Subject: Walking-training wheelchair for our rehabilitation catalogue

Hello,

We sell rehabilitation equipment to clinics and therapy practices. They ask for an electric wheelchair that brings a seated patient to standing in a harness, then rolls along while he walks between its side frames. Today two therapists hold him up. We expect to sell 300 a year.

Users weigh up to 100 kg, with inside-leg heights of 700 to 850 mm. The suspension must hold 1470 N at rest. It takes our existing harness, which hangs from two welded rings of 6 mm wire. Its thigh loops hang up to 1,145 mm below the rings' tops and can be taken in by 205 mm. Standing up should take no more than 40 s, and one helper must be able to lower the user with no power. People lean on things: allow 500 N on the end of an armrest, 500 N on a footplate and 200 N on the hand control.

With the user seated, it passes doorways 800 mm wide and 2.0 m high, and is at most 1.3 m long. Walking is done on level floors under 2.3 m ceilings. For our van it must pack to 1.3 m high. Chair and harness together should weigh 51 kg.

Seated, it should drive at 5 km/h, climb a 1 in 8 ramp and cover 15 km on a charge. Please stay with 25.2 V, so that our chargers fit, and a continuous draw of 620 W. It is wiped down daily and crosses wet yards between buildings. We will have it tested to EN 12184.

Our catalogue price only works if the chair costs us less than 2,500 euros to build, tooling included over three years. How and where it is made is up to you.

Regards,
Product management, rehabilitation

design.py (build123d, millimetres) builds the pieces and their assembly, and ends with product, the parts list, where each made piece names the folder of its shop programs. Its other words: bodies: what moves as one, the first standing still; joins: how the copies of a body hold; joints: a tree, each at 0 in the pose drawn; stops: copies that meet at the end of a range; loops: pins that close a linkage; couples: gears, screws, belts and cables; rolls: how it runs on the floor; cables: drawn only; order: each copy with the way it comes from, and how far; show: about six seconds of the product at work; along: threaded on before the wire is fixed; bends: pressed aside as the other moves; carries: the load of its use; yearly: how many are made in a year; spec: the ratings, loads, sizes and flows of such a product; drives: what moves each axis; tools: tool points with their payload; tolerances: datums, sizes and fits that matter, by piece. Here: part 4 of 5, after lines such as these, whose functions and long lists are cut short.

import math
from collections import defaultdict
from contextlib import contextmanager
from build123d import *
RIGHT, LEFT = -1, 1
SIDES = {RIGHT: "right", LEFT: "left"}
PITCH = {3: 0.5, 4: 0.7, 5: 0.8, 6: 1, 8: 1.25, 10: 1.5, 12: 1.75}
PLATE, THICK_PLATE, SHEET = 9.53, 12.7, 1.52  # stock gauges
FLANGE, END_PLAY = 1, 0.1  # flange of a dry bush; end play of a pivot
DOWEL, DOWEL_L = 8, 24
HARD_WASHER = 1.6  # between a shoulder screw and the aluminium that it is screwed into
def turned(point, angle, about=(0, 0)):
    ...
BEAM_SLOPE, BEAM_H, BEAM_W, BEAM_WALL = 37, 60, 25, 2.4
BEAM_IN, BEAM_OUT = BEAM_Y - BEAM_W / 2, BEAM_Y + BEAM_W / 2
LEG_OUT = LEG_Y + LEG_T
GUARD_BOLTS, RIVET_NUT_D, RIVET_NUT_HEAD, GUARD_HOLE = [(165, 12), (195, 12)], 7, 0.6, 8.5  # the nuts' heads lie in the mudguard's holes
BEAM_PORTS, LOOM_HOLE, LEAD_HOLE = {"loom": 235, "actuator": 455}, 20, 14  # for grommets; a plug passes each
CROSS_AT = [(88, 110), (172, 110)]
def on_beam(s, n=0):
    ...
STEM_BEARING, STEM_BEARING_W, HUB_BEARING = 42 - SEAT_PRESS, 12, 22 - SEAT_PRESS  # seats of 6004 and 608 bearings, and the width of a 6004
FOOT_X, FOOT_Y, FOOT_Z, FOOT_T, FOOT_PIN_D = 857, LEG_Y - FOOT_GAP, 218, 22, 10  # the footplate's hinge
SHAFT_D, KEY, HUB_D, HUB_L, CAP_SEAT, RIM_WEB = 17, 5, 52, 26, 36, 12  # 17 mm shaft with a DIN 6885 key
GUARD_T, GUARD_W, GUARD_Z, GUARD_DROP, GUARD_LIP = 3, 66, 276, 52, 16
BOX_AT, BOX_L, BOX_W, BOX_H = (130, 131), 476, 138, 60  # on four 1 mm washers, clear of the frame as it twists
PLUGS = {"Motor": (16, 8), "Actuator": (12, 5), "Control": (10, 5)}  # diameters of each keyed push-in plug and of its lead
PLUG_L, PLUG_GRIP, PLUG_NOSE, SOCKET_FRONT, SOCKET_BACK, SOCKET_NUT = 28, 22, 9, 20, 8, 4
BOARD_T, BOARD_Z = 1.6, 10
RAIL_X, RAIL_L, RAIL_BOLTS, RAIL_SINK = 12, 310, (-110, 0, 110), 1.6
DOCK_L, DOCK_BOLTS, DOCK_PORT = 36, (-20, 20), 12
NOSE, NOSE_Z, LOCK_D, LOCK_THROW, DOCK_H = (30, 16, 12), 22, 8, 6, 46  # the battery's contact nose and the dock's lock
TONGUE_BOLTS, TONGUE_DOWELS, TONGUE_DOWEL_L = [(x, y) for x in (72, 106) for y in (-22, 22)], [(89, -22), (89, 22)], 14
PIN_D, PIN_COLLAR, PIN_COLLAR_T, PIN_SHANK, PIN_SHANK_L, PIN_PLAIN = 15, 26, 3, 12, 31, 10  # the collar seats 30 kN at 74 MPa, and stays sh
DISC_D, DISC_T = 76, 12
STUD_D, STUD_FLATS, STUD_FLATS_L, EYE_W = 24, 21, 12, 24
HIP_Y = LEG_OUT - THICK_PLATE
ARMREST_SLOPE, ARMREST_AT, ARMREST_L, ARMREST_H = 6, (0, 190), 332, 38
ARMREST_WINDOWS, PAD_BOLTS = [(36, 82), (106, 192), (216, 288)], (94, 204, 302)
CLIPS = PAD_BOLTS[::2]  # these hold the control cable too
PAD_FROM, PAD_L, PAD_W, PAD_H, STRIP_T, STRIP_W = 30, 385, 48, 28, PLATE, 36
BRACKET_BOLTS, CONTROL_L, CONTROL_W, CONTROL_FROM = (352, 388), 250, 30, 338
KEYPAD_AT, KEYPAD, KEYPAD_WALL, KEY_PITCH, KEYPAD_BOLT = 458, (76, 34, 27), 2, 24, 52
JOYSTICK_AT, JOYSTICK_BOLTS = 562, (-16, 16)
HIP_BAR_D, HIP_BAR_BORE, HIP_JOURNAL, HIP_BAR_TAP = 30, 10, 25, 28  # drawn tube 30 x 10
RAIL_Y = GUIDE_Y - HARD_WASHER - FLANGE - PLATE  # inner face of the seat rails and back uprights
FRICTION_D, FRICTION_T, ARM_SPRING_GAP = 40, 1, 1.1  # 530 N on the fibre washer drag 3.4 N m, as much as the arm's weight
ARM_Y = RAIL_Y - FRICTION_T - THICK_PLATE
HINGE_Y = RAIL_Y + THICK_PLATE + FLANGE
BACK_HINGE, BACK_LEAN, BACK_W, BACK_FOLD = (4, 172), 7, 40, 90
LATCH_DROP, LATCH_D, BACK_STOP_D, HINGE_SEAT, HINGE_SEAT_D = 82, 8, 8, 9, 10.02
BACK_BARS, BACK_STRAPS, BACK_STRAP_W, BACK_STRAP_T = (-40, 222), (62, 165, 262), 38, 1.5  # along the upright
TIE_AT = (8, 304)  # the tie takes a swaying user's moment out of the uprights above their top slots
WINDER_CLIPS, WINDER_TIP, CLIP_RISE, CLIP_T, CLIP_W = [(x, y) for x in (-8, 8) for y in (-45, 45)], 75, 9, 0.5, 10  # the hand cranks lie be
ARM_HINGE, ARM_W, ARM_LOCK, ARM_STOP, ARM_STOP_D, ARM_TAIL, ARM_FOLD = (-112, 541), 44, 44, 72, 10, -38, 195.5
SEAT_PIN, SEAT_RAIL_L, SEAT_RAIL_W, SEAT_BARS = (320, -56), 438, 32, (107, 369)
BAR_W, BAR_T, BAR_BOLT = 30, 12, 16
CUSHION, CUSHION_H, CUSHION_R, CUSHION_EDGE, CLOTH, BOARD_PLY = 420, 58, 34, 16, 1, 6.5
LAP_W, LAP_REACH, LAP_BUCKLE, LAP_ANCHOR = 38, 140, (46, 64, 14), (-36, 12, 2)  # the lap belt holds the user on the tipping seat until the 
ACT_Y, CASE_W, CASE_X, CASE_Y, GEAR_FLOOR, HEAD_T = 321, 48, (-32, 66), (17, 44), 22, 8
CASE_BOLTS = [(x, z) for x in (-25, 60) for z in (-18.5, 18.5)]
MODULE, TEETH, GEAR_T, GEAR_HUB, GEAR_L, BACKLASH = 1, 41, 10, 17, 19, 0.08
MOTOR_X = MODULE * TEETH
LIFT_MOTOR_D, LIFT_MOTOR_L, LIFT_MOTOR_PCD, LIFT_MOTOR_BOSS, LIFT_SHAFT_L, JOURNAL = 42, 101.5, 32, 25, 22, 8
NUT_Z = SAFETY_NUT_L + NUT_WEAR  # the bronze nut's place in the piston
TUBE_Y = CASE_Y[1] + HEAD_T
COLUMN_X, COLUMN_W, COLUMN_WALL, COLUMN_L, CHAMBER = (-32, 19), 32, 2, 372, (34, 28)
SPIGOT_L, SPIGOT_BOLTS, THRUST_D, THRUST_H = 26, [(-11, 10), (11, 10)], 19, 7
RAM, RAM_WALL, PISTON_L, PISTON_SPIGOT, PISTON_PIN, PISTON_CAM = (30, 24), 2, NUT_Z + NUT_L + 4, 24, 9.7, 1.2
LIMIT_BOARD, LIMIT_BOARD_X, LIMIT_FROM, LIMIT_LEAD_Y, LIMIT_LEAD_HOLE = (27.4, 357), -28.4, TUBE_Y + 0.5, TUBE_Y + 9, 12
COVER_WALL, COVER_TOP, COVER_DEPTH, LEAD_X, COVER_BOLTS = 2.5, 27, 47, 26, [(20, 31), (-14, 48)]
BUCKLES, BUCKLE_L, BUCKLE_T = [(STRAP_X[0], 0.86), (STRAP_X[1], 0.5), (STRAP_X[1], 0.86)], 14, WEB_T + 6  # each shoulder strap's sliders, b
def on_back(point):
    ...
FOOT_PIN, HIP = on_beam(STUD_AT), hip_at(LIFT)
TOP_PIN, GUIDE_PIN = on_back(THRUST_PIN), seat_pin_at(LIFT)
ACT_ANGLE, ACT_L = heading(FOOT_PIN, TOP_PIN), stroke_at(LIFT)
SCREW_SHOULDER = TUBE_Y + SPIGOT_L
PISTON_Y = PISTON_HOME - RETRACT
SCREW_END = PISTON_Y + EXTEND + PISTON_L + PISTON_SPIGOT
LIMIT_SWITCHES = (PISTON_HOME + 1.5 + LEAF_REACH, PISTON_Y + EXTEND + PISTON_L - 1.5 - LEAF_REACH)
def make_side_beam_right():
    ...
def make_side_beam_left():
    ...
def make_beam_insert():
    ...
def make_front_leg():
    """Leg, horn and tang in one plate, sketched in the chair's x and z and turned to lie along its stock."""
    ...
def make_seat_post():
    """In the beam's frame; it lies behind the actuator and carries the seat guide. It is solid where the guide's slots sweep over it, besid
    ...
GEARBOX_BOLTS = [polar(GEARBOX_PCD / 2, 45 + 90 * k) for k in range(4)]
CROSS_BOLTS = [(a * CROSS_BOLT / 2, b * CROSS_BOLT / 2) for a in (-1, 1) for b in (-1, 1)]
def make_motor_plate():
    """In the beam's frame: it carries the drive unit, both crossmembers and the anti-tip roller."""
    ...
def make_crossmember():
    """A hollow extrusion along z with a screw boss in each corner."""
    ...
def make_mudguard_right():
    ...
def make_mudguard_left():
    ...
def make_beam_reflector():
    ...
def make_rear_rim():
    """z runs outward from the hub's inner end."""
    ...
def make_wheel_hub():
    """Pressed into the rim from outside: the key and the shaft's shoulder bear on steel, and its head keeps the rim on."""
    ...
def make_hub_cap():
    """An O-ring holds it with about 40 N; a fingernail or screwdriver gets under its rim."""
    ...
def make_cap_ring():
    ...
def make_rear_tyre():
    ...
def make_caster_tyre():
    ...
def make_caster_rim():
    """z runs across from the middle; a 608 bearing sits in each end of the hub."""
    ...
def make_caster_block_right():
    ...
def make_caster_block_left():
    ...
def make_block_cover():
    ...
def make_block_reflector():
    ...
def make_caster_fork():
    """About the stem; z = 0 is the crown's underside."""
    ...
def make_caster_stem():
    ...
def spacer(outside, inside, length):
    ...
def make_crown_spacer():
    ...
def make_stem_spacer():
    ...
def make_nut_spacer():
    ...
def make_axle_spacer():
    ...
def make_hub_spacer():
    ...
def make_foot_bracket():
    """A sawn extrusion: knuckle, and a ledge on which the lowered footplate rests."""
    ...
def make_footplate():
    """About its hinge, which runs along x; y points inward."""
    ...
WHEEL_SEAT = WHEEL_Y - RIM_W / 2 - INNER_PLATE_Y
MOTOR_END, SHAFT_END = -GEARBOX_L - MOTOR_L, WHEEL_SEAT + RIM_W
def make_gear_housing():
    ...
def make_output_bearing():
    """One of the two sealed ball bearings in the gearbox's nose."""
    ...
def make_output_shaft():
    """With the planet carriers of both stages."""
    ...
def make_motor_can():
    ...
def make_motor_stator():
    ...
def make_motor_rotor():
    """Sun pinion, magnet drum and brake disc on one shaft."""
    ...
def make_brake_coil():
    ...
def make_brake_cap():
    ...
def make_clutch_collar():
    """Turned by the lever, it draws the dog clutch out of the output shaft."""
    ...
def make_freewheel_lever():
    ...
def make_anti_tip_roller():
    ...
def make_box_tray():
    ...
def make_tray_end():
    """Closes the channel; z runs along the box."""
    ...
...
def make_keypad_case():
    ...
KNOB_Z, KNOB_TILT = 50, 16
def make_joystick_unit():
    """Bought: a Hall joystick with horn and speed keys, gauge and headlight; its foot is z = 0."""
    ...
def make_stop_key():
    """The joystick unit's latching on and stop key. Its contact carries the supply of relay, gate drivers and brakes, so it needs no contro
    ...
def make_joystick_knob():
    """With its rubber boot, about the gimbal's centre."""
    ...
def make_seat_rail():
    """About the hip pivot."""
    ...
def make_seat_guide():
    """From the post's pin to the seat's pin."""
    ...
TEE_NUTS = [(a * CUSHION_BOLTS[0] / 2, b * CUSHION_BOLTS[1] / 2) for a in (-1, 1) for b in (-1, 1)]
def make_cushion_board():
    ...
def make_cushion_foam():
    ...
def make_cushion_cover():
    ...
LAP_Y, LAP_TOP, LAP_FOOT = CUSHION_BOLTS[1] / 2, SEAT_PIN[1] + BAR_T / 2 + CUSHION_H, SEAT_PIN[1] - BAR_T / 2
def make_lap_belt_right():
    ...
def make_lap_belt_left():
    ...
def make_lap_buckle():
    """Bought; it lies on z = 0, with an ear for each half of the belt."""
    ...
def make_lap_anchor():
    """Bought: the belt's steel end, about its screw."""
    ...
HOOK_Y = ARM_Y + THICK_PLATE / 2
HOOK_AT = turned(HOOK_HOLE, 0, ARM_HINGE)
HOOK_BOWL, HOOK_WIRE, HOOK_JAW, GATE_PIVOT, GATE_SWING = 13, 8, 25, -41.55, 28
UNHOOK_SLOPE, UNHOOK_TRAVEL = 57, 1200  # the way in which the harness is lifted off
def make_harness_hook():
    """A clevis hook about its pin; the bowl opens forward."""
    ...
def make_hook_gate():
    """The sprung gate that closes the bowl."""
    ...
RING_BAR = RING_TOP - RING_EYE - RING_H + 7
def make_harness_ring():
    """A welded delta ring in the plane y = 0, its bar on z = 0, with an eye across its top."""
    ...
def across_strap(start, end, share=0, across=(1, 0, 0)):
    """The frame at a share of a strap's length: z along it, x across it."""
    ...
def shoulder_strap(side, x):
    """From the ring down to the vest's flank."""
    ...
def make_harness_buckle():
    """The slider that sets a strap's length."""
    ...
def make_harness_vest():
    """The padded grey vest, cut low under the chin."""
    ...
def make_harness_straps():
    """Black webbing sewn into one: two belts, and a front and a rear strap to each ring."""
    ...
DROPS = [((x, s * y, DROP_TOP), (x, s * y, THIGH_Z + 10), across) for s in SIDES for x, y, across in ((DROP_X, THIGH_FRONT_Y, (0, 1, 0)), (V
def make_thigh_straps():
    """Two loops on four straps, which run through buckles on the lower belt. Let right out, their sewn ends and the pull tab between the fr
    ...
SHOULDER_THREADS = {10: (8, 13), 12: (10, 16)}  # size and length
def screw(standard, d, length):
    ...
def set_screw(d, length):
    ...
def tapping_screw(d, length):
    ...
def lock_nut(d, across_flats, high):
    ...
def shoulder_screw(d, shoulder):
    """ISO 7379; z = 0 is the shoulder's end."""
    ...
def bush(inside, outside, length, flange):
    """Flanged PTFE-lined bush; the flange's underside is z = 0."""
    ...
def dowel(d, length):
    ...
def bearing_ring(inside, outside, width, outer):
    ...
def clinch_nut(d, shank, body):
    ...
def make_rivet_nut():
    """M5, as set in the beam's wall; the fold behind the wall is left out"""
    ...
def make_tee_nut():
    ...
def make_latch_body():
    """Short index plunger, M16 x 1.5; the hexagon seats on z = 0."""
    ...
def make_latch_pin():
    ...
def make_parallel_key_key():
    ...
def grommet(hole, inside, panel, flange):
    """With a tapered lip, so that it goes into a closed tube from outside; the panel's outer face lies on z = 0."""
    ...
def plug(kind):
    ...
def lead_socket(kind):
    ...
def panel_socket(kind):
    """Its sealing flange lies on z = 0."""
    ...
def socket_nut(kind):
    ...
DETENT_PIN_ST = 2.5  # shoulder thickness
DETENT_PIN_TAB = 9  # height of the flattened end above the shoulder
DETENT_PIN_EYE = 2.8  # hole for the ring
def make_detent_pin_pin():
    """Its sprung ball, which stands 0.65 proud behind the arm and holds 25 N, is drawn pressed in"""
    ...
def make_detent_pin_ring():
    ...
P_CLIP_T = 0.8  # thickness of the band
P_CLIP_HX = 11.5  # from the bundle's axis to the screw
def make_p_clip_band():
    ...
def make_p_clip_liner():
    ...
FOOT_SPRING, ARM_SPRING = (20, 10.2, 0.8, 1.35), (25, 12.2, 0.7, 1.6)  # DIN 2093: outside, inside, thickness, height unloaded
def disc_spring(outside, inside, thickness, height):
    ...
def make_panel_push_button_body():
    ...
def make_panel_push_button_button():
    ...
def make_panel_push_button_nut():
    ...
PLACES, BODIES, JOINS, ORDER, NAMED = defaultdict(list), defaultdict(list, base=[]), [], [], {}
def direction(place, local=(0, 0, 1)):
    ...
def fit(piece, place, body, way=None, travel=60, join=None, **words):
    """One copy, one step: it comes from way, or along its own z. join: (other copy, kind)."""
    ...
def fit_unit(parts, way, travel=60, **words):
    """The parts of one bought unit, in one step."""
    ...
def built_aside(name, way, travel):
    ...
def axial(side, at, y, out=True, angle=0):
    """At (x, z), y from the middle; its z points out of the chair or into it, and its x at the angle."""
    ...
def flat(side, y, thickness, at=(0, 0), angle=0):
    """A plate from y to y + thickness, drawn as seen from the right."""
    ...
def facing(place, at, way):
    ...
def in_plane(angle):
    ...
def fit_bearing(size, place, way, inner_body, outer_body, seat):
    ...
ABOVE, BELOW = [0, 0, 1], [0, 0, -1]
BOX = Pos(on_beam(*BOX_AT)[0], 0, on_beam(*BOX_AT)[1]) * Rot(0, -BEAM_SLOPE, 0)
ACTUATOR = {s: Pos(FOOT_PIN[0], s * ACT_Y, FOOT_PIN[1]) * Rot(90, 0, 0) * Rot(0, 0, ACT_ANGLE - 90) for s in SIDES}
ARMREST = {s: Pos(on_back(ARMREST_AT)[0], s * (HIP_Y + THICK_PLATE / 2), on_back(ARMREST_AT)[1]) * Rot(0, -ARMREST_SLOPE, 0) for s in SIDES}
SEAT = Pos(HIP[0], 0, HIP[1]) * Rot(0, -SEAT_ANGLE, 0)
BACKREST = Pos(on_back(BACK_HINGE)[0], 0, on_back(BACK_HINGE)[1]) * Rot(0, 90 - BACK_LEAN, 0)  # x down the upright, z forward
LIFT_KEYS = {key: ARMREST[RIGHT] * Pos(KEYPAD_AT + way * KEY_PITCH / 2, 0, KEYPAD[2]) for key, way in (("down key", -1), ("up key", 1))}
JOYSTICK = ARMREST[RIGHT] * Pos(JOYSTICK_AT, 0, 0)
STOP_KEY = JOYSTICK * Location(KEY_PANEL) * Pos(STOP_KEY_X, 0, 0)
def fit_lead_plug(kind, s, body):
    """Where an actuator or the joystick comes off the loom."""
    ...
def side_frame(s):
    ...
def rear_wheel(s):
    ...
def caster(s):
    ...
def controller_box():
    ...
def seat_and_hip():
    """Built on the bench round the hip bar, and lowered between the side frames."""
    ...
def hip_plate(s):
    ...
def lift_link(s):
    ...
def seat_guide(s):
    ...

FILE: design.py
def lift_actuator(s):
    side, act = SIDES[s], ACTUATOR[s]
    case, ram, spindle, pinion = (f"{part} {side}" for part in ("case", "ram", "screw", "pinion"))
    up, down = direction(act, ALONG), direction(act, BACK)

    def on_axis(y, x=0, turn=0):
        return act * Pos(x, y, 0) * Rot(-90, 0, 0) * Rot(0, 0, turn)

    with built_aside(f"actuator {side}", [0, s, 0], 60):
        head = fit("Bearing head", act, case)
        fit_bearing("608", on_axis(CASE_Y[1]), down, spindle, case, head)
        fit_unit([("Thrust race", on_axis(SCREW_SHOULDER - THRUST_H), case), ("Thrust washer", on_axis(SCREW_SHOULDER - THRUST_H), spindle)], up)
        fit_unit([("Lead screw", on_axis(0, 0, 180), spindle), ("Lead nut", on_axis(PISTON_Y + NUT_Z), ram), ("Safety nut", on_axis(PISTON_Y), ram)], up, 80)
        piston = fit("Piston", act * Pos(0, PISTON_Y, 0), ram, up, 120)
        for x, y in NUT_PINS:
            fit("Spring pin", act * Pos(x, PISTON_Y + y, -RAM[1] / 2), ram, join=(piston, "press"))
        fit("Overrun stop", on_axis(SCREW_END), spindle)
        fit("Washer M5 large", on_axis(SCREW_END + 6), spindle)
        fit("Screw M5x16", on_axis(SCREW_END + 7.2), spindle)
        tube_ = fit("Ram", act * Pos(0, PISTON_Y + PISTON_L, 0), ram, up, 110)
        for x, y in RAM_PINS:
            fit("Spring pin", act * Pos(x, PISTON_Y + y, -RAM[1] / 2), ram, join=(piston, "press"))
        with built_aside(f"column {side}", up, 680):
            column = fit("Column", act, case)
            with built_aside(f"limit switches {side}", up, 380):
                rail = act * Location(Plane((LIMIT_BOARD_X, LIMIT_FROM + LIMIT_BOARD[1] / 2, 0), (0, 0, -1), (1, 0, 0)))
                board = fit("Limit board", rail, case)
                for y, turn in zip(LIMIT_SWITCHES, (180, 0)):  # the piston meets each leaf from its root
                    place = rail * Pos(0, y - LIMIT_FROM - LIMIT_BOARD[1] / 2, BOARD_T) * Rot(0, 0, turn)
                    JOINS.append([fit_unit([("Limit switch", place, case), ("Switch lever", place, case)], direction(place))[0], board, "solder"])
            fit("Column grommet", facing(act, (COLUMN_X[0], LIMIT_LEAD_Y, 0), (-1, 0, 0)), case, join=(column, "snap"))
        for x, y in SPIGOT_BOLTS:
            for z in SIDES:
                fit("Screw M4x10", facing(act, (x, TUBE_Y + y, z * COLUMN_W / 2), (0, 0, z)), case)
        fit("Collar", act * Pos(0, COLUMN_TOP, 0), case, up, 320)
        fit("Screw M4x10", facing(act, (COLUMN_X[0], COLLAR_BOLT, 0), (-1, 0, 0)), case)
        fit("Ram cap", act * Pos(0, ACT_L, 0), ram, up)
        fit_unit([("Lift motor", on_axis(TUBE_Y, MOTOR_X), case), ("Lift brake", on_axis(TUBE_Y + LIFT_MOTOR_L, MOTOR_X), case), ("Lift motor shaft", on_axis(0, MOTOR_X, 180 / TEETH), pinion)], up)
        for x, z in MOTOR_BOLTS:
            fit("Screw M4x14", facing(act, (x, CASE_Y[1], z), BACK), case)
        driven, driving = on_axis(GEAR_Y, 0, 180), on_axis(GEAR_Y, MOTOR_X, 180 / TEETH)
        gear = fit("Spur gear", driven, spindle, down)
        fit("Gear pin", facing(driven, (0, -8, GEAR_SCREW), (0, 1, 0)), spindle, direction(driven, (0, -1, 0)), join=(gear, "press"))
        fit("Spur gear", driving, pinion, down)
        fit("Set screw M5x5", facing(driving, (JOURNAL / 2 + 4, 0, GEAR_SCREW), (1, 0, 0)), pinion)
        foot = fit("Gear case", act, case, down)
        for x, z in CASE_BOLTS:
            fit("Screw M4x35", facing(act, (x, CASE_Y[0], z), BACK), case)
        for y, body, eye in ((0, case, foot), (ACT_L, ram, tube_)):
            for z in SIDES:
                fit("Bush 15x17", facing(act, (0, y, z * EYE_W / 2), (0, 0, z)), body, join=(eye, "press"))
    for at, body in ((FOOT_PIN, "base"), (TOP_PIN, "hip")):
        fit("Washer M6 large", axial(s, at, LEG_OUT + STUD_L + STUD_JOURNAL), body)
        fit("Screw M6x12", axial(s, at, LEG_OUT + STUD_L + STUD_JOURNAL + HARD_WASHER), body)
    fit(f"Actuator cover {side}", act, case, [0, s, 0])
    for p in COVER_BOLTS:
        fit("Countersunk screw M3x8", facing(act, (*p, -s * COVER_TOP), (0, 0, -s)), case)
    fit_lead_plug("Actuator", s, "base")


def cushion(place, body):
    """On two bars; place is the middle of the board's underside. The seat's rear screws hold the lap belt too."""
    with built_aside(f"{body} cushion", direction(place), 40):
        board = fit("Cushion board", place, body)
        for p in TEE_NUTS:
            fit("Tee nut", place * Pos(*p, BOARD_PLY), body, join=(board, "press"))
        fit("Cushion foam", place, body, join=(board, "glue"))
        fit("Cushion cover", place, body, travel=80, join=(board, "glue"))
    for x, y in TEE_NUTS:
        under, belted = facing(place, (x, y, -BAR_T), (0, 0, -1)), body == "seat" and x < 0
        if belted:
            fit("Lap belt anchor", place * Pos(x, y, -BAR_T), body, direction(under), 30)
        fit("Screw M6x20", under * Pos(0, 0, LAP_ANCHOR[2] * belted), body)
    if body == "seat":
        fit("Lap belt buckle", SEAT * Pos(LAP_REACH - LAP_W / 2, 0, LAP_TOP), body, travel=30)
        for side in SIDES.values():  # each half's ends close round the bars of anchor and buckle
            fit(f"Lap belt {side}", SEAT, body, in_place="threaded")


def backrest():
    hinge, tie = on_back(BACK_HINGE), BACKREST * Pos(-TIE_AT[1], 0, TIE_AT[0])
    with built_aside("backrest", in_plane(90 + BACK_LEAN), 160):
        for y in BACK_BARS:
            fit("Cushion bar", BACKREST * Pos(-y, 0, BACK_BAR_X - 3), "backrest")
        fit("Back tie", tie, "backrest")
        for s in SIDES:
            side, arm, at = SIDES[s], f"arm {SIDES[s]}", on_back(ARM_HINGE)
            upright = fit(f"Back upright {side}", flat(s, RAIL_Y, THICK_PLATE, HIP), "backrest", [0, s, 0])
            for p in BACK_BAR_BOLTS:
                fit("Countersunk screw M6x25", axial(s, on_back(p), RAIL_Y + THICK_PLATE), "backrest")
            fit("Bush 10x12x12", axial(s, hinge, RAIL_Y + THICK_PLATE), "backrest", join=(upright, "press"))
            fit("Arm stop pin", axial(s, on_back(on_arm_tail(ARM_STOP, -ARM_STOP_D / 2)), RAIL_Y + THICK_PLATE - 26), "backrest", join=(upright, "press"))
            fit("Friction washer", axial(s, at, RAIL_Y, False), "backrest", travel=20)
            with built_aside(arm, [0, -s, 0], 30):
                plate = fit("Overhead arm", flat(s, ARM_Y, THICK_PLATE, at), arm)
                fit("Bush 12x14x12", axial(s, at, ARM_Y, False), arm, join=(plate, "press"))
                fit("Bush 12x14x12", axial(s, on_back(HOOK_AT), ARM_Y + THICK_PLATE), arm, join=(plate, "press"))
            end = RAIL_Y + THICK_PLATE + ARM_SPRING_GAP - 30
            fit("Arm spring", axial(s, at, RAIL_Y + THICK_PLATE), "backrest", travel=20)
            fit("Shoulder screw 12x30", axial(s, at, end), "backrest")
            for piece, y in (("Shim ring 12", ARM_Y - FLANGE), ("Washer M10", end), ("Lock nut M10", end - 2)):
                fit(piece, axial(s, at, y, False), "backrest", travel=20)
            lock, eye = axial(s, on_back(on_arm_tail(ARM_LOCK)), RAIL_Y + THICK_PLATE), DETENT_PIN_ST + DETENT_PIN_TAB - DETENT_PIN_EYE / 2 - 1.5
            fit_unit([("Lock pin", lock, f"lock {side}"), ("Lock pin ring", lock * Pos(0, 0, eye) * Rot(-90 * s, 0, 0) * Pos(0, 0, -eye), f"lock {side}")], [0, s, 0])
    for s in SIDES:
        fit("Nylon washer M10", axial(s, hinge, RAIL_Y, False), "hip", travel=15)
        fit("Shoulder screw 10x25", axial(s, hinge, HINGE_Y + HINGE_SEAT, False), "hip", travel=45)
        latch = axial(s, on_back(LATCH), RAIL_Y, False)
        fit_unit([("Latch body", latch, "backrest"), ("Latch pin", latch, f"latch {SIDES[s]}")], [0, -s, 0], 30)
    for y in BACK_STRAPS:
        strap = fit("Back strap", BACKREST * Pos(-y, 0, 0), "backrest", in_place="threaded")
        JOINS.extend([strap, f"Back upright {side}-1", "tie"] for side in SIDES.values())
    cushion(BACKREST * Pos(-sum(BACK_BARS) / 2, 0, BACK_W / 2 - 3), "backrest")
    hand_cranks(tie * Pos(0, 0, -BAR_T / 2) * Rot(180, 0, 0))


def hand_cranks(face):
    """Each in two clips on the tie's rear face, its grip downward."""
    clips = defaultdict(list)
    for x, y in WINDER_CLIPS:
        clips[x].append(fit("Crank clip", face * Pos(x, y, 0), "backrest", travel=20))
        fit("Screw M3x8", face * Pos(x, y, CLIP_T), "backrest", travel=30)
    for (x, pair), s in zip(clips.items(), SIDES):
        crank = fit("Hand crank", face * Pos(x, s * WINDER_TIP, CLIP_RISE) * Rot(90 * s, 0, 0), "backrest", direction(face), 30)
        JOINS.extend([crank, clip, "clamp"] for clip in pair)


def armrest(s):
    rest = ARMREST[s]
    with built_aside(f"armrest pad {SIDES[s]}", direction(rest), 40):
        strip = fit("Pad strip", rest, "hip")
        fit("Armrest pad", rest, "hip", join=(strip, "glue"))
    for x in PAD_BOLTS:
        head = rest * Location(Plane((x, 0, -ARMREST_H), x_dir=(0, 1, 0), z_dir=(0, 0, -1)))
        if s == RIGHT and x in CLIPS:
            fit_unit([(piece, head * Pos(-P_CLIP_HX, 0, 0), "hip") for piece in ("Cable clip", "Cable clip liner")], direction(head))
            head *= Pos(0, 0, 2 * P_CLIP_T + 0.2)
        fit("Screw M5x45", head, "hip")


def controls():
    rest, down = ARMREST[RIGHT], (0, 0, -1)
    fit("Control bracket", rest * Pos(0, 0, -STRIP_T), "hip", direction(rest, down))
    for x in BRACKET_BOLTS:
        fit("Screw M5x16", facing(rest, (x, 0, -STRIP_T), down), "hip")
    with built_aside("keypad", direction(rest), 40):
        fit("Keypad case", rest * Pos(KEYPAD_AT, 0, 0), "hip")
        for key, place in LIFT_KEYS.items():
            fit_unit([("Lift key", place, "hip"), ("Lift key button", place, key)], direction(rest))
            fit("Lift key nut", place, "hip", direction(rest, down))
    for p in KEYPAD_BOLTS:
        fit("Tapping screw", facing(rest, (*p, -STRIP_T), down), "hip")
    fit_unit([("Joystick unit", JOYSTICK, "hip"), ("Joystick knob", JOYSTICK * Pos(0, 0, KNOB_Z), "knob"), ("Stop key", STOP_KEY, "stop key")], direction(rest))
    for x in JOYSTICK_BOLTS:
        fit("Screw M5x16", facing(JOYSTICK, (x, 0, -STRIP_T), down), "hip")
    fit_lead_plug("Control", RIGHT, "hip")


def harness():
    x, z = on_back(HOOK_AT)
    for s in SIDES:
        hook, place = f"hook {SIDES[s]}", Pos(x, s * HOOK_Y, z)
        fit_unit([("Harness hook", place, hook), ("Hook gate", place * Pos(HOOK_BOWL, 0, 0), f"gate {SIDES[s]}")], BELOW)
        fit("Shoulder screw 12x25", axial(s, (x, z), HOOK_Y - HOOK_JAW / 2), hook)
        fit("Lock nut M10", axial(s, (x, z), HOOK_Y - HOOK_JAW / 2, False), hook)
    worn = Pos(HIP[0], 0, HIP[1])
    rings = [("Harness ring", Pos(x, s * HOOK_Y, HIP[1] + RING_BAR), "harness") for s in SIDES]
    sliders = [across_strap(*shoulder_strap(s, x), share) for s in SIDES for x, share in BUCKLES] + [across_strap(top, foot, 0, across) for top, foot, across in DROPS]
    buckles = [("Harness buckle", worn * place, "harness") for place in sliders]
    fit_unit([("Harness straps", worn, "harness"), ("Harness vest", worn, "harness"), ("Thigh straps", worn, "thigh straps"), *rings, *buckles], None,
             path=[[UNHOOK_TRAVEL * v for v in in_plane(UNHOOK_SLOPE)]], aside={f"Hook gate-{k}": [-HOOK_BOWL - 6.4, 0, 0] for k in (1, 2)})


side_frame(RIGHT)
for centre, hand, turn in zip(CROSS_AT, SIDES, (0, 180)):
    fit("Crossmember", axial(hand, on_beam(*centre), 0, True, BEAM_SLOPE + turn), "base", [0, 1, 0])
with built_aside("left side frame", [0, 1, 0], 60):
    side_frame(LEFT)
for hand in SIDES:
    for bolt in [turned(p, 0, c) for c in CROSS_AT for p in CROSS_BOLTS]:
        fit("Screw M6x25", axial(hand, on_beam(*bolt), BEAM_IN), "base")
    rear_wheel(hand)
    caster(hand)
controller_box()
with built_aside("hip frame", ABOVE, 600):
    seat_and_hip()
    for hand in SIDES:
        hip_plate(hand)
for hand in SIDES:
    lift_link(hand)
    seat_guide(hand)
    lift_actuator(hand)
cushion(SEAT * Pos(sum(SEAT_BARS) / 2, 0, SEAT_PIN[1] + BAR_T / 2), "seat")
backrest()
for hand in SIDES:
    armrest(hand)
controls()
harness()
BATTERY_PLACE = BOX * Pos(RAIL_X, 0, BOX_H)
fit("Battery", BATTERY_PLACE, "battery", path=[[0, -360, 0]], aside={"Battery bolt-1": [LOCK_THROW * v for v in direction(BOX)]})


def placed(piece, shape):
    return [place * shape for place in PLACES[piece]]


if __name__ == "__main__":
    assembly = Compound(children=[
        *placed("Side beam right", make_side_beam_right()),  # Side beam right
        *placed("Loom grommet", grommet(LOOM_HOLE, 15, BEAM_WALL, 2)),  # Loom grommet
        *placed("Lead grommet", grommet(LEAD_HOLE, 10, BEAM_WALL, 1.5)),  # Lead grommet
        *placed("Rivet nut", make_rivet_nut()),  # Rivet nut
        *placed("Front leg", make_front_leg()),  # Front leg
        *placed("Beam insert", make_beam_insert()),  # Beam insert
        *placed("Dowel 8x24", dowel(DOWEL, DOWEL_L)),  # Dowel 8x24
        *placed("Link crank pin", make_link_crank_pin()),  # Link crank pin
        *placed("Seat post", make_seat_post()),  # Seat post
        *placed("Motor plate", make_motor_plate()),  # Motor plate
        *placed("Screw M8x30", screw("ISO7380", 8, 30)),  # Screw M8x30
        *placed("Actuator stud", make_actuator_stud()),  # Actuator stud
        *placed("Screw M10x50", screw("ISO7380", 10, 50)),  # Screw M10x50
        *placed("Beam reflector", make_beam_reflector()),  # Beam reflector
        *placed("Crossmember", make_crossmember()),  # Crossmember
        *placed("Side beam left", make_side_beam_left()),  # Side beam left
        *placed("Screw M6x25", screw("ISO7380", 6, 25)),  # Screw M6x25
        *placed("Gear housing", make_gear_housing()),  # Gear housing
        *placed("Motor can", make_motor_can()),  # Motor can
        *placed("Motor stator", make_motor_stator()),  # Motor stator
        *placed("Brake coil", make_brake_coil()),  # Brake coil
        *placed("Brake cap", make_brake_cap()),  # Brake cap
        *placed("Output bearing", make_output_bearing()),  # Output bearing
        *placed("Output shaft", make_output_shaft()),  # Output shaft
        *placed("Motor rotor", make_motor_rotor()),  # Motor rotor
        *placed("Clutch collar", make_clutch_collar()),  # Clutch collar
        *placed("Screw M6x20", screw("ISO7380", 6, 20)),  # Screw M6x20
        *placed("Freewheel lever", make_freewheel_lever()),  # Freewheel lever
        *placed("Set screw M4x8", set_screw(4, 8)),  # Set screw M4x8
        *placed("Anti-tip roller", make_anti_tip_roller()),  # Anti-tip roller
        *placed("Shoulder screw 10x16", shoulder_screw(10, 16)),  # Shoulder screw 10x16
        *placed("Mudguard right", make_mudguard_right()),  # Mudguard right
        *placed("Guard sleeve", spacer(8, 5.3, GUARD_T - RIVET_NUT_HEAD)),  # Guard sleeve
        *placed("Washer M5 large", spacer(15, 5.3, 1.2)),  # Washer M5 large
        *placed("Screw M5x16", screw("ISO7380", 5, 16)),  # Screw M5x16
        *placed("Wheel key", make_parallel_key_key()),  # Wheel key
        *placed("Rear rim", make_rear_rim()),  # Rear rim
        *placed("Wheel hub", make_wheel_hub()),  # Wheel hub
        *placed("Rear tyre", make_rear_tyre()),  # Rear tyre
        *placed("Hub washer", spacer(25, 10.5, 4)),  # Hub washer
        *placed("Lock nut M10", lock_nut(10, 16, 11.4)),  # Lock nut M10
        *placed("Hub cap", make_hub_cap()),  # Hub cap
        *placed("Cap O-ring", make_cap_ring()),  # Cap O-ring
        *placed("Foot bracket", make_foot_bracket()),  # Foot bracket
        *placed("Footplate", make_footplate()),  # Footplate
        *placed("Disc spring", disc_spring(*FOOT_SPRING)),  # Disc spring
        *placed("Footplate pin", dowel(FOOT_PIN_D, 100)),  # Footplate pin
        *placed("Caster block right", make_caster_block_right()),  # Caster block right
        *placed("Bearing 6004 inner", bearing_ring(20, 42, STEM_BEARING_W, outer=False)),  # Bearing 6004 inner
        *placed("Bearing 6004 outer", bearing_ring(20, 42, STEM_BEARING_W, outer=True)),  # Bearing 6004 outer
        *placed("Stem spacer", make_stem_spacer()),  # Stem spacer
        *placed("Crown spacer", make_crown_spacer()),  # Crown spacer
        *placed("Caster fork", make_caster_fork()),  # Caster fork
        *placed("Caster stem", make_caster_stem()),  # Caster stem
        *placed("Nut spacer", make_nut_spacer()),  # Nut spacer
        *placed("Block cover", make_block_cover()),  # Block cover
        *placed("Screw M3x8", screw("ISO7380", 3, 8)),  # Screw M3x8
        *placed("Block reflector", make_block_reflector()),  # Block reflector
        *placed("Screw M8x35", screw("ISO7380", 8, 35)),  # Screw M8x35
        *placed("Caster rim", make_caster_rim()),  # Caster rim
        *placed("Caster tyre", make_caster_tyre()),  # Caster tyre
        *placed("Bearing 608 inner", bearing_ring(8, 22, 7, outer=False)),  # Bearing 608 inner
        *placed("Bearing 608 outer", bearing_ring(8, 22, 7, outer=True)),  # Bearing 608 outer
        *placed("Hub spacer", make_hub_spacer()),  # Hub spacer

        *placed("Axle spacer", make_axle_spacer()),  # Axle spacer
        *placed("Screw M8x80", screw("ISO7380", 8, 80)),  # Screw M8x80
        *placed("Lock nut M8", lock_nut(8, 13, 9.2)),  # Lock nut M8
        *placed("Mudguard left", make_mudguard_left()),  # Mudguard left
        *placed("Caster block left", make_caster_block_left()),  # Caster block left
        *placed("Nylon washer M5", spacer(10, 5.3, 1)),  # Nylon washer M5
        *placed("Box tray", make_box_tray()),  # Box tray
        *placed("Tray end", make_tray_end()),  # Tray end
        *placed("Tray rim", make_tray_rim()),  # Tray rim
        *placed("Standoff M3", spacer(4.2, 3, BOARD_Z)),  # Standoff M3
        *placed("Clinch nut M4", clinch_nut(4, 5.4, 7.9)),  # Clinch nut M4
        *placed("Motor socket", panel_socket("Motor")),  # Motor socket
        *placed("Motor socket nut", socket_nut("Motor")),  # Motor socket nut
        *placed("Motor plug", plug("Motor")),  # Motor plug
        *placed("Actuator socket", panel_socket("Actuator")),  # Actuator socket
        *placed("Actuator socket nut", socket_nut("Actuator")),  # Actuator socket nut
        *placed("Actuator plug", plug("Actuator")),  # Actuator plug
        *placed("Control socket", panel_socket("Control")),  # Control socket
        *placed("Control socket nut", socket_nut("Control")),  # Control socket nut
        *placed("Control plug", plug("Control")),  # Control plug
        *placed("Actuator lead socket", lead_socket("Actuator")),  # Actuator lead socket
        *placed("Actuator lead plug", plug("Actuator")),  # Actuator lead plug
        *placed("Control lead socket", lead_socket("Control")),  # Control lead socket
        *placed("Control lead plug", plug("Control")),  # Control lead plug
        *placed("Screw M5x10", screw("ISO7380", 5, 10)),  # Screw M5x10
        *placed("Drive board", make_drive_board()),  # Drive board
        *placed("Lift board", make_lift_board()),  # Lift board
        *placed("Screw M3x6", screw("ISO7380", 3, 6)),  # Screw M3x6
        *placed("Box lid", make_box_lid()),  # Box lid
        *placed("Clinch nut M5", clinch_nut(5, 6.4, 8.7)),  # Clinch nut M5
        *placed("Lid gasket", make_lid_gasket()),  # Lid gasket
        *placed("Battery rail", make_battery_rail()),  # Battery rail
        *placed("Countersunk screw M5x12", screw("ISO10642", 5, 12)),  # Countersunk screw M5x12
        *placed("Battery dock", make_battery_dock()),  # Battery dock
        *placed("Battery bolt", make_battery_bolt()),  # Battery bolt
        *placed("Main switch", make_main_switch()),  # Main switch
        *placed("Screw M4x6", screw("ISO7380", 4, 6)),  # Screw M4x6
        *placed("Hip bar", make_hip_bar()),  # Hip bar
        *placed("Seat rail", make_seat_rail()),  # Seat rail
        *placed("Bush 25x28", bush(25, 28, 11.5, 35)),  # Bush 25x28
        *placed("Bush 10x12x9", bush(10, 12, 9, 18)),  # Bush 10x12x9
        *placed("Cushion bar", make_cushion_bar()),  # Cushion bar
        *placed("Hip spacer", make_hip_spacer()),  # Hip spacer
        *placed("Crank lug", make_crank_lug()),  # Crank lug
        *placed("Hip plate", make_hip_plate()),  # Hip plate
        *placed("Hip crank pin", make_hip_crank_pin()),  # Hip crank pin
        *placed("Hinge block", make_hinge_block()),  # Hinge block
        *placed("Backrest stop pin", dowel(BACK_STOP_D, 32)),  # Backrest stop pin
        *placed("Screw M10x30", screw("ISO7380", 10, 30)),  # Screw M10x30
        *placed("Link tube", make_link_tube()),  # Link tube
        *placed("Levelling rod", make_levelling_rod()),  # Levelling rod
        *placed("Bush 12x14", bush(12, 14, 7, 20)),  # Bush 12x14
        *placed("Link end", make_link_end()),  # Link end
        *placed("Dowel 8x14", dowel(DOWEL, TONGUE_DOWEL_L)),  # Dowel 8x14
        *placed("Screw M6x12", screw("ISO7380", 6, 12)),  # Screw M6x12
        *placed("Bush 15x17", bush(15, 17, 9, 23)),  # Bush 15x17
        *placed("Pivot pin", make_pivot_pin()),  # Pivot pin
        *placed("Pivot washer", spacer(18, 6.4, HARD_WASHER)),  # Pivot washer
        *placed("Screw M6x16", screw("ISO7380", 6, 16)),  # Screw M6x16
        *placed("Shim ring 12", spacer(18, 12.1, 1.5)),  # Shim ring 12
        *placed("Link cover", make_link_cover()),  # Link cover
        *placed("Pivot disc", make_pivot_disc()),  # Pivot disc
        *placed("Seat guide", make_seat_guide()),  # Seat guide
        *placed("Shim ring 10", spacer(16, 10.1, 1.2)),  # Shim ring 10
        *placed("Shoulder screw 10x12", shoulder_screw(10, 12)),  # Shoulder screw 10x12
        *placed("Bearing head", make_bearing_head()),  # Bearing head
        *placed("Thrust race", make_thrust_race()),  # Thrust race
        *placed("Thrust washer", make_thrust_washer()),  # Thrust washer
        *placed("Lead screw", make_lead_screw()),  # Lead screw
        *placed("Lead nut", make_lead_nut()),  # Lead nut
        *placed("Safety nut", make_safety_nut()),  # Safety nut
        *placed("Piston", make_piston()),  # Piston
        *placed("Spring pin", spacer(3, 1.8, RAM[1])),  # Spring pin
        *placed("Overrun stop", make_overrun_stop()),  # Overrun stop
        *placed("Ram", make_ram()),  # Ram
        *placed("Column", make_column()),  # Column
        *placed("Limit board", make_limit_board()),  # Limit board
        *placed("Limit switch", make_limit_switch()),  # Limit switch
        *placed("Switch lever", make_switch_lever()),  # Switch lever
        *placed("Column grommet", grommet(LIMIT_LEAD_HOLE, 8, COLUMN_WALL, 1.5)),  # Column grommet
        *placed("Screw M4x10", screw("ISO7380", 4, 10)),  # Screw M4x10
        *placed("Collar", make_collar()),  # Collar
        *placed("Ram cap", make_ram_cap()),  # Ram cap
        *placed("Lift motor", make_lift_motor()),  # Lift motor
        *placed("Lift brake", make_lift_brake()),  # Lift brake
        *placed("Lift motor shaft", make_lift_motor_shaft()),  # Lift motor shaft
        *placed("Screw M4x14", screw("ISO7380", 4, 14)),  # Screw M4x14
        *placed("Spur gear", make_spur_gear()),  # Spur gear
        *placed("Gear pin", spacer(3, 1.8, 16)),  # Gear pin
        *placed("Set screw M5x5", set_screw(5, 5)),  # Set screw M5x5
        *placed("Gear case", make_gear_case()),  # Gear case
        *placed("Screw M4x35", screw("ISO7380", 4, 35)),  # Screw M4x35
        *placed("Washer M6 large", spacer(18, 6.4, 1.6)),  # Washer M6 large
        *placed("Actuator cover right", make_actuator_cover_right()),  # Actuator cover right
        *placed("Countersunk screw M3x8", screw("ISO10642", 3, 8)),  # Countersunk screw M3x8
        *placed("Actuator cover left", make_actuator_cover_left()),  # Actuator cover left
        *placed("Cushion board", make_cushion_board()),  # Cushion board
        *placed("Tee nut", make_tee_nut()),  # Tee nut
        *placed("Cushion foam", make_cushion_foam()),  # Cushion foam
        *placed("Cushion cover", make_cushion_cover()),  # Cushion cover
        *placed("Lap belt anchor", make_lap_anchor()),  # Lap belt anchor
        *placed("Lap belt buckle", make_lap_buckle()),  # Lap belt buckle
        *placed("Lap belt right", make_lap_belt_right()),  # Lap belt right
        *placed("Lap belt left", make_lap_belt_left()),  # Lap belt left
        *placed("Back tie", make_back_tie()),  # Back tie
        *placed("Back strap", make_back_strap()),  # Back strap
        *placed("Crank clip", make_crank_clip()),  # Crank clip
        *placed("Hand crank", make_hand_crank()),  # Hand crank
        *placed("Back upright right", make_back_upright_right()),  # Back upright right
        *placed("Countersunk screw M6x25", screw("ISO10642", 6, 25)),  # Countersunk screw M6x25
        *placed("Bush 10x12x12", bush(10, 12, 12, 18)),  # Bush 10x12x12
        *placed("Arm stop pin", dowel(ARM_STOP_D, 26)),  # Arm stop pin
        *placed("Overhead arm", make_overhead_arm()),  # Overhead arm
        *placed("Friction washer", spacer(FRICTION_D, 12.2, FRICTION_T)),  # Friction washer
        *placed("Bush 12x14x12", bush(12, 14, 12, 20)),  # Bush 12x14x12
        *placed("Arm spring", disc_spring(*ARM_SPRING)),  # Arm spring
        *placed("Shoulder screw 12x30", shoulder_screw(12, 30)),  # Shoulder screw 12x30
        *placed("Washer M10", spacer(20, 10.5, 2)),  # Washer M10
        *placed("Nylon washer M10", spacer(20, 10.5, 2)),  # Nylon washer M10
        *placed("Washer M8", spacer(16, 8.4, HARD_WASHER)),  # Washer M8
        *placed("Lock pin", make_detent_pin_pin()),  # Lock pin
        *placed("Lock pin ring", make_detent_pin_ring()),  # Lock pin ring
        *placed("Back upright left", make_back_upright_left()),  # Back upright left
        *placed("Shoulder screw 10x25", shoulder_screw(10, 25)),  # Shoulder screw 10x25
        *placed("Latch body", make_latch_body()),  # Latch body
        *placed("Latch pin", make_latch_pin()),  # Latch pin
        *placed("Pad strip", make_pad_strip()),  # Pad strip
        *placed("Armrest pad", make_armrest_pad()),  # Armrest pad
        *placed("Cable clip", make_p_clip_band()),  # Cable clip
        *placed("Cable clip liner", make_p_clip_liner()),  # Cable clip liner
        *placed("Screw M5x45", screw("ISO7380", 5, 45)),  # Screw M5x45
        *placed("Control bracket", make_control_bracket()),  # Control bracket
        *placed("Keypad case", make_keypad_case()),  # Keypad case
        *placed("Lift key", make_panel_push_button_body()),  # Lift key
        *placed("Lift key button", make_panel_push_button_button()),  # Lift key button
        *placed("Lift key nut", make_panel_push_button_nut()),  # Lift key nut
        *placed("Tapping screw", tapping_screw(4.2, 19)),  # Tapping screw
        *placed("Joystick unit", make_joystick_unit()),  # Joystick unit
        *placed("Joystick knob", make_joystick_knob()),  # Joystick knob
        *placed("Stop key", make_stop_key()),  # Stop key
        *placed("Harness hook", make_harness_hook()),  # Harness hook
        *placed("Hook gate", make_hook_gate()),  # Hook gate
        *placed("Shoulder screw 12x25", shoulder_screw(12, HOOK_JAW)),  # Shoulder screw 12x25
        *placed("Harness straps", make_harness_straps()),  # Harness straps
        *placed("Thigh straps", make_thigh_straps()),  # Thigh straps
        *placed("Harness vest", make_harness_vest()),  # Harness vest
        *placed("Harness ring", make_harness_ring()),  # Harness ring
        *placed("Harness buckle", make_harness_buckle()),  # Harness buckle
        *placed("Battery", make_battery()),  # Battery
    ])

ALUMINIUM, BENT_ALUMINIUM = "aluminium 6061-T6", "aluminium 5052-H32"
FRAME, BEAM_GREY, LINK_GREY, SILVER, BLACK = "#8b8e9c paint", "#6c6d78 paint", "#b9bac6 paint", "#cfd6d8 paint", "black paint"
MADE = {
    (ALUMINIUM, FRAME): ["Front leg", "Seat post", "Caster block right", "Caster block left", "Hip plate", "Hinge block", "Back upright right", "Back upright left", "Overhead arm", "Seat rail", "Seat guide"],
    (ALUMINIUM, BEAM_GREY): ["Side beam right", "Side beam left"],
    (ALUMINIUM, LINK_GREY): ["Link tube", "Pivot disc"],
    (ALUMINIUM, SILVER): ["Control bracket", "Freewheel lever"],
    ("aluminium 6063-T6", "aluminium"): ["Column"],
    (ALUMINIUM, BLACK): ["Motor plate", "Crossmember", "Link end", "Foot bracket", "Hip bar", "Hip spacer", "Crank lug", "Cushion bar", "Back tie", "Pad strip", "Gear case", "Bearing head", "Ram cap", "Battery rail"],
    (ALUMINIUM, "aluminium"): ["Beam insert", "Ram", "Rear rim", "Caster rim", "Hub cap", "Stem spacer", "Axle spacer", "Hub spacer"],
    (BENT_ALUMINIUM, BLACK): ["Box tray", "Tray end", "Tray rim"],
    ("PP", "black plastic"): ["Mudguard right", "Mudguard left"],
    (BENT_ALUMINIUM, "#1646b4 paint"): ["Box lid"],
    ("structural steel S355", "#e4e6ea paint"): ["Caster fork"],
    ("structural steel S355", "zinc steel"): ["Levelling rod"],
    ("alloy steel 42CrMo4", "zinc steel"): ["Pivot pin", "Link crank pin", "Hip crank pin", "Actuator stud", "Caster stem", "Crown spacer", "Nut spacer"],  # bar as sold, quenched and tempered
    ("steel C45", "steel"): ["Spur gear"],
    ("steel C45", "zinc steel"): ["Wheel hub"],
    ("acetal (POM)", "black plastic"): ["Piston", "Collar", "Overrun stop"],
    ("ABS", "black plastic"): ["Link cover", "Block cover", "Actuator cover right", "Actuator cover left", "Keypad case"],
    ("PA6-GF30", "#3c4048 plastic"): ["Footplate"],
    ("foam", "black rubber"): ["Armrest pad", "Lid gasket"],
    ("foam", "#d8d2b8 plastic"): ["Cushion foam"],
    ("fabric", "black fabric"): ["Cushion cover"],
    ("plywood", "plywood"): ["Cushion board"],
    ("FR4", "green"): ["Drive board", "Lift board", "Limit board"],
}


def thread(male, d, start, end, pitch=None):
    return {"male": male, "d": d, "pitch": pitch or PITCH[d], "from": list(start), "to": list(end)}


def bought(name, material, finish, grams=None, threads=(), **words):
    return {"bought": name, "material": material, "finish": finish, **({"grams": grams} if grams else {}), **({"threads": list(threads)} if threads else {}), **words}


DRIVE_UNIT = "brushless wheelchair motor 24 V 250 W with Hall sensors, planetary gearbox 28:1, spring-applied brake 2 N m and freewheel clutch"
LIFT_MOTOR = "planetary gear motor 42 mm, 24 V, 19:1, 200 rpm, 1.5 N m, with spring-applied brake 0.15 N m and Hall encoder"
LEAD_SCREW, THRUST, LIMIT = "lead screw Tr12x3 with bronze nut and steel safety nut, machined to drawing", "thrust ball bearing F8-19M, 8 x 19 x 7", "ultra-subminiature limit switch with long bowed leaf, through-hole, pitch 5.08, 12.8 x 5.8, 3 A"
JOYSTICK_NAME, BATTERY_NAME = "wheelchair joystick unit 24 V with keypad, latching stop key 3 A, gauge and headlight", "lithium battery 25.2 V 15.6 Ah with protection board, thermistor and gauge"
CLIP = "P-clip 5 mm, band 12 wide, rubber-lined steel, M5"
POLES_OF = {"Motor": "3 poles 25 A and 7 poles 2 A", "Actuator": "2 poles 5 A and 8 poles 1 A", "Control": "4 poles 3 A"}
SOCKET_PITCH = {"Motor": 1.5, "Actuator": 1, "Control": 1}
DOCK_NAME, DETENT = "battery dock with sealed blade contacts, 40 A, foot gasket, and push lock with key", "detent pin 8 with ring, grip 27, stainless"
HARNESS, HOOK, LATCH_NAME, KEY_NAME = "walking harness with two rings, 150 kg", "clevis hook with sprung gate, 500 kg", "index plunger M16x1.5 short, pin 8, travel 8", "panel push button 12 mm, momentary, raised, 2 A"
PIECES = {name: {"folder": name.lower().replace(" ", "_"), "material": material, "finish": finish} for (material, finish), names in MADE.items() for name in names} | {
    "Gear housing": bought(DRIVE_UNIT, "aluminium", "aluminium", 480, [thread(False, 6, (*p, 0), (*p, -14)) for p in GEARBOX_BOLTS]),
    "Output bearing": bought(DRIVE_UNIT, "steel", "steel", 40),
    "Output shaft": bought(DRIVE_UNIT, "steel", "steel", 560, [thread(True, 10, (0, 0, SHAFT_END), (0, 0, WHEEL_SEAT + HUB_L + 1))]),
    "Clutch collar": bought(DRIVE_UNIT, "steel", "steel", 70),
    "Motor can": bought(DRIVE_UNIT, "aluminium", BLACK, 230),
    "Motor stator": bought(DRIVE_UNIT, "steel and copper", "copper", 720),
    "Motor rotor": bought(DRIVE_UNIT, "steel", "steel", 400),
    "Brake coil": bought(DRIVE_UNIT, "steel", "zinc steel", 420),
    "Brake cap": bought(DRIVE_UNIT, "PA6", "black plastic", 30),
    "Lift motor": bought(LIFT_MOTOR, "steel", "zinc steel", 632, [thread(False, 4, (x - MOTOR_X, y, 0), (x - MOTOR_X, y, 8)) for x, y in MOTOR_BOLTS]),
    "Lift brake": bought(LIFT_MOTOR, "steel", BLACK, 110),
    "Lift motor shaft": bought(LIFT_MOTOR, "steel", "steel", 12),
    "Lead screw": bought(LEAD_SCREW, "steel C45", "steel", 230, [thread(False, 5, (0, 0, SCREW_END), (0, 0, SCREW_END - 14))]),
    "Lead nut": bought(LEAD_SCREW, "bronze", "bronze", 52),
    "Safety nut": bought(LEAD_SCREW, "steel C45", "steel", 19),
    "Thrust race": bought(THRUST, "bearing steel 100Cr6", "steel", 6),
    "Thrust washer": bought(THRUST, "bearing steel 100Cr6", "steel", 3),
    "Limit switch": bought(LIMIT, "PBT", "black plastic", 0.5),
    "Switch lever": bought(LIMIT, "stainless spring steel 301", "stainless steel", 0.1, flexible=True),
    "Joystick unit": bought(JOYSTICK_NAME, "ABS", "#2a2c30 plastic", 420, [thread(False, 5, (x, 0, 0), (x, 0, 10)) for x in JOYSTICK_BOLTS]),
    "Joystick knob": bought(JOYSTICK_NAME, "TPE", "black rubber", 30),
    "Stop key": bought(JOYSTICK_NAME, "ABS", "#2a2c30 plastic", 2),
    "Battery": bought(BATTERY_NAME, "ABS", "black plastic", 2500),
    "Battery bolt": bought(DOCK_NAME, "steel", "zinc steel", 10),
    "Battery dock": bought(DOCK_NAME, "PA6-GF30", "black plastic", 90, [thread(False, 5, (x, 0, 0), (x, 0, 12)) for x in DOCK_BOLTS]),
    "Main switch": bought("lit round rocker switch, hole 23, 24 V lamp, 10 A, IP65", "PA6", "red plastic", 9),
    "Lift key": bought(KEY_NAME, "stainless steel 304", "stainless steel", 5, [thread(True, 12, (0, 0, 0), (0, 0, -12), 0.75)]),
    "Lift key button": bought(KEY_NAME, "stainless steel 304", "stainless steel", 0.8),
    "Lift key nut": bought(KEY_NAME, "nickel brass", "nickel", 1.1, [thread(False, 12, (0, 0, -2), (0, 0, -5), 0.75)]),
    "Harness straps": bought(HARNESS, "fabric", "#26272b fabric", 600),
    "Thigh straps": bought(HARNESS, "fabric", "#26272b fabric", 340),
    "Harness vest": bought(HARNESS, "fabric", "#8d96a0 fabric", 800),
    "Harness ring": bought(HARNESS, "stainless steel 304", "stainless steel", 50),
    "Harness buckle": bought(HARNESS, "stainless steel 304", "stainless steel", 25),
    **{f"Lap belt {side}": bought(f"lap belt, {side} half: polyester webbing 38 wide, adjustable to 700", "fabric", "black fabric", 25) for side in SIDES.values()},
    "Lap belt buckle": bought("push-button buckle for 38 webbing", "PA6", "black plastic", 45),
    "Lap belt anchor": bought("anchor plate for 38 webbing, M6", "mild steel", "zinc steel", 24),
    "Back strap": bought("hook-and-loop back strap, 38 wide, 650 long", "fabric", "black fabric", 22),
    "Hand crank": bought("hand crank, hexagon 8, throw 70, with turning grip", "steel C45", "blackened steel", 140),
    "Crank clip": bought("spring tool clip 8 mm, M3", "spring steel", "blackened steel", 1.5, flexible=True),
    "Harness hook": bought(HOOK, "stainless steel 304", "stainless steel", 110),
    "Hook gate": bought(HOOK, "stainless steel 304", "stainless steel", 6),
    "Latch body": bought(LATCH_NAME, "steel", "zinc steel", 25, [thread(True, 16, (0, 0, 0), (0, 0, 1 - THICK_PLATE), 1.5)]),
    "Latch pin": bought(LATCH_NAME, "steel", "black plastic", 22),
    "Lock pin": bought(DETENT, "stainless steel 304", "stainless steel", 18),
    "Lock pin ring": bought(DETENT, "stainless steel 304", "stainless steel", 1.45),
    "Rear tyre": bought("hollow wheelchair tyre 254 x 52, stretch fit on a 190 x 36 seat", "rubber", "black rubber", 750),
    "Caster tyre": bought("solid caster tyre 203 x 45, stretch fit on a 124 x 26 seat", "rubber", "black rubber", 520),
    "Anti-tip roller": bought("anti-tip wheel 50 x 16, bore 10, polyurethane on nylon", "PA6", "black plastic", 30),
    "Block reflector": bought("self-adhesive reflector 104 x 26, red", "acrylic", "#e03a34 plastic", 9),
    "Beam reflector": bought("self-adhesive reflector 112 x 22, blue", "acrylic", "#1e78e6 plastic", 20),
    "Loom grommet": bought("snap-in rubber grommet, hole 20, bore 15, panel 2.4", "rubber", "black rubber", 2, flexible=True),
    "Lead grommet": bought("snap-in rubber grommet, hole 14, bore 10, panel 2.4", "rubber", "black rubber", 1, flexible=True),
    "Column grommet": bought("snap-in rubber grommet, hole 12, bore 8, panel 2", "rubber", "black rubber", 0.8, flexible=True),
    "Rivet nut": bought("blind rivet nut M5, small head, steel, hole 7, grip 0.5 to 3", "mild steel", "zinc steel", 1.6, [thread(False, 5, (0, 0, -6.4), (0, 0, -11.9))]),
    "Cap O-ring": {"bought": "ORING 33x1.5"},
    "Cable clip": bought(CLIP, "zinc steel", "zinc steel", 4.2),
    "Cable clip liner": bought(CLIP, "rubber", "black rubber", 0.6, flexible=True),
    "Tee nut": bought("tee nut M6 x 7, four prongs, steel", "mild steel", "zinc steel", 3.5, [thread(False, 6, (0, 0, -5.7), (0, 0, 1.3))]),
    "Wheel key": bought("parallel key DIN6885 A 5 x 5 x 20, steel C45", "steel C45", "steel", 3.7),
    "Dowel 8x24": {"bought": "ISO2338 8x24"},
    "Dowel 8x14": {"bought": "ISO2338 8x14"},
    "Arm stop pin": bought("hardened dowel pin 10 m6 x 26, steel, ISO 8734", "bearing steel 100Cr6", "steel"),
    "Backrest stop pin": {"bought": "ISO2338 8x32"},
    "Footplate pin": {"bought": "ISO2338 10x100"},
    "Spring pin": bought("spring pin ISO 8752 3 x 24", "spring steel", "blackened steel"),
    "Gear pin": bought("spring pin ISO 8752 3 x 16", "spring steel", "blackened steel"),
    "Hub washer": bought("heavy washer DIN 7349 10.5 x 25 x 4", "mild steel", "zinc steel"),
    "Washer M6 large": bought("large washer ISO 7093 M6", "mild steel", "zinc steel"),
    "Pivot washer": bought("large washer ISO 7093 M6, black", "mild steel", "blackened steel"),
    "Washer M10": {"bought": "ISO7089 M10"},
    "Washer M8": bought("hardened washer ISO 7089 M8, 300 HV", "steel C45", "zinc steel"),
    "Friction washer": bought("vulcanised fibre friction washer 12.2 x 40 x 1", "phenolic laminate", "black plastic", 1.5),
    "Arm spring": bought("disc spring DIN 2093 C, 25 x 12.2 x 0.7, 600 N", "spring steel 51CrV4", "blackened steel", 2.05, flexible=True),
    "Guard sleeve": bought("compression limiter for M5, 8 x 5.3 x 2.4", "mild steel", "zinc steel"),
    "Washer M5 large": bought("large washer ISO 7093 M5", "mild steel", "zinc steel"),
    "Disc spring": bought("disc spring DIN 2093 B, 20 x 10.2 x 0.8, 748 N", "spring steel 51CrV4", "blackened steel", 1.46, flexible=True),
    "Shim ring 10": bought("shim ring DIN 988 10 x 16 x 1.2", "steel", "steel"),
    "Shim ring 12": bought("shim ring DIN 988 12 x 18 x 1.5", "steel", "steel"),
    "Nylon washer M5": {"bought": "NYLON M5"},
    "Nylon washer M10": bought("nylon washer 10.5 x 20 x 2", "PA6", "white plastic"),
    "Lock nut M8": {"bought": "ISO7040 M8"},
    "Lock nut M10": {"bought": "ISO7040 M10"},
    "Standoff M3": {"bought": "STANDOFF M3x10"},
    "Clinch nut M4": {"bought": "CLINCH M4"},
    "Clinch nut M5": {"bought": "CLINCH M5"},
    "Tapping screw": {"bought": "TAPPING 4.2x19"},
    "Bush 25x28": bought("flanged composite bush 25 x 28 x 11.5, flange 35", "steel with PTFE lining", "tin-plated steel"),
    "Bush 15x17": bought("flanged composite bush 15 x 17 x 9, flange 23", "steel with PTFE lining", "tin-plated steel"),
    "Bush 12x14": bought("flanged composite bush 12 x 14 x 7, flange 20", "steel with PTFE lining", "tin-plated steel"),
    "Bush 12x14x12": bought("flanged composite bush 12 x 14 x 12, flange 20", "steel with PTFE lining", "tin-plated steel"),
    "Bush 10x12x12": bought("flanged composite bush 10 x 12 x 12, flange 18", "steel with PTFE lining", "tin-plated steel"),
    "Bush 10x12x9": bought("flanged composite bush 10 x 12 x 9, flange 18", "steel with PTFE lining", "tin-plated steel"),
}
for kind, standard in (("Screw", "ISO7380"), ("Cap screw", "ISO4762"), ("Countersunk screw", "ISO10642"), ("Set screw", "ISO4026")):
    PIECES |= {name: {"bought": f"{standard} {name.split()[-1]}"} for name in PLACES if name.startswith(kind + " M")}
for d, shoulder, grams in ((10, 12, 21), (10, 16, 24), (10, 25, 30), (12, 25, 46), (12, 30, 50)):
    size, length = SHOULDER_THREADS[d]
    PIECES[f"Shoulder screw {d}x{shoulder}"] = bought(f"shoulder screw {d} x {shoulder}, M{size}, ISO 7379, 12.9", "alloy steel 12.9", "zinc steel", grams, [thread(True, size, (0, 0, 0), (0, 0, -length))])
for kind, (d, _) in PLUGS.items():
    panel, inline = (f"keyed {form}, IP66, {POLES_OF[kind]}" for form in (f"panel socket M{d} x {SOCKET_PITCH[kind]} with nut and wires", f"overmoulded plug and socket pair {d} mm"))
    PIECES[f"{kind} socket"] = bought(panel, "PA6", "black plastic", d // 2, [thread(True, d, (0, 0, 0), (0, 0, -SOCKET_BACK), SOCKET_PITCH[kind])])
    PIECES[f"{kind} socket nut"] = bought(panel, "PA6", "black plastic", 1, [thread(False, d, (0, 0, 0), (0, 0, SOCKET_NUT), SOCKET_PITCH[kind])])
    PIECES[f"{kind} plug"] = bought(f"keyed overmoulded plug {d} mm, IP66, {POLES_OF[kind]}", "PVC", "black plastic", d // 2)
    PIECES |= {name: bought(inline, "PVC", "black plastic", d // 2) for name in PLACES if name.startswith(f"{kind} lead")}
PIECES |= {name: {"bought": f"BEARING {name.split()[1]}"} for name in PLACES if name.split()[-1] in ("inner", "outer")}
PIECES |= {f"Bearing 6004 {ring}": bought("deep groove ball bearing 6004-2RS, 20 x 42 x 12", "bearing steel 100Cr6", "steel", grams) for ring, grams in (("inner", 18), ("outer", 51))}
PIECES["Pivot pin"]["threads"] = [thread(True, 12, (0, 0, -PIN_PLAIN), (0, 0, -PIN_SHANK_L))]
PIECES["Pivot disc"]["threads"] = [thread(False, 12, (0, 0, 0), (0, 0, DISC_T))]
PIECES["Hip bar"]["threads"] = [thread(False, 12, (0, 0, s * HIP_Y), (0, 0, s * (HIP_Y - HIP_BAR_TAP + 5))) for s in SIDES]


def point(at, y):
    return [at[0], y, at[1]]


def hinge(name, on, at, y, span=None, axis=(0, 1, 0), **words):
    return {"name": name, "type": "hinge", "on": on, "moves": name, "at": point(at, y), "axis": list(axis), **({"range": span} if span else {}), **words}


def slide(name, on, at, axis, span, moves=None, **words):
    return {"name": name, "type": "slide", "on": on, "moves": moves or name, "at": list(at), "axis": list(axis), "range": span, **words}


def pin(first, second, at, y):
    return {"between": [first, second], "at": point(at, y), "axis": [0, 1, 0]}


def spot(place, *local):
    return list((place * Pos(*local)).position)


def copy(piece, side):
    """The right or left copy of a piece that the chair has twice."""
    return f"{piece}-{1 + (side == LEFT)}"


JOINTS, LOOPS, COUPLES, DRIVES, STOPS = [], [], [], [], []
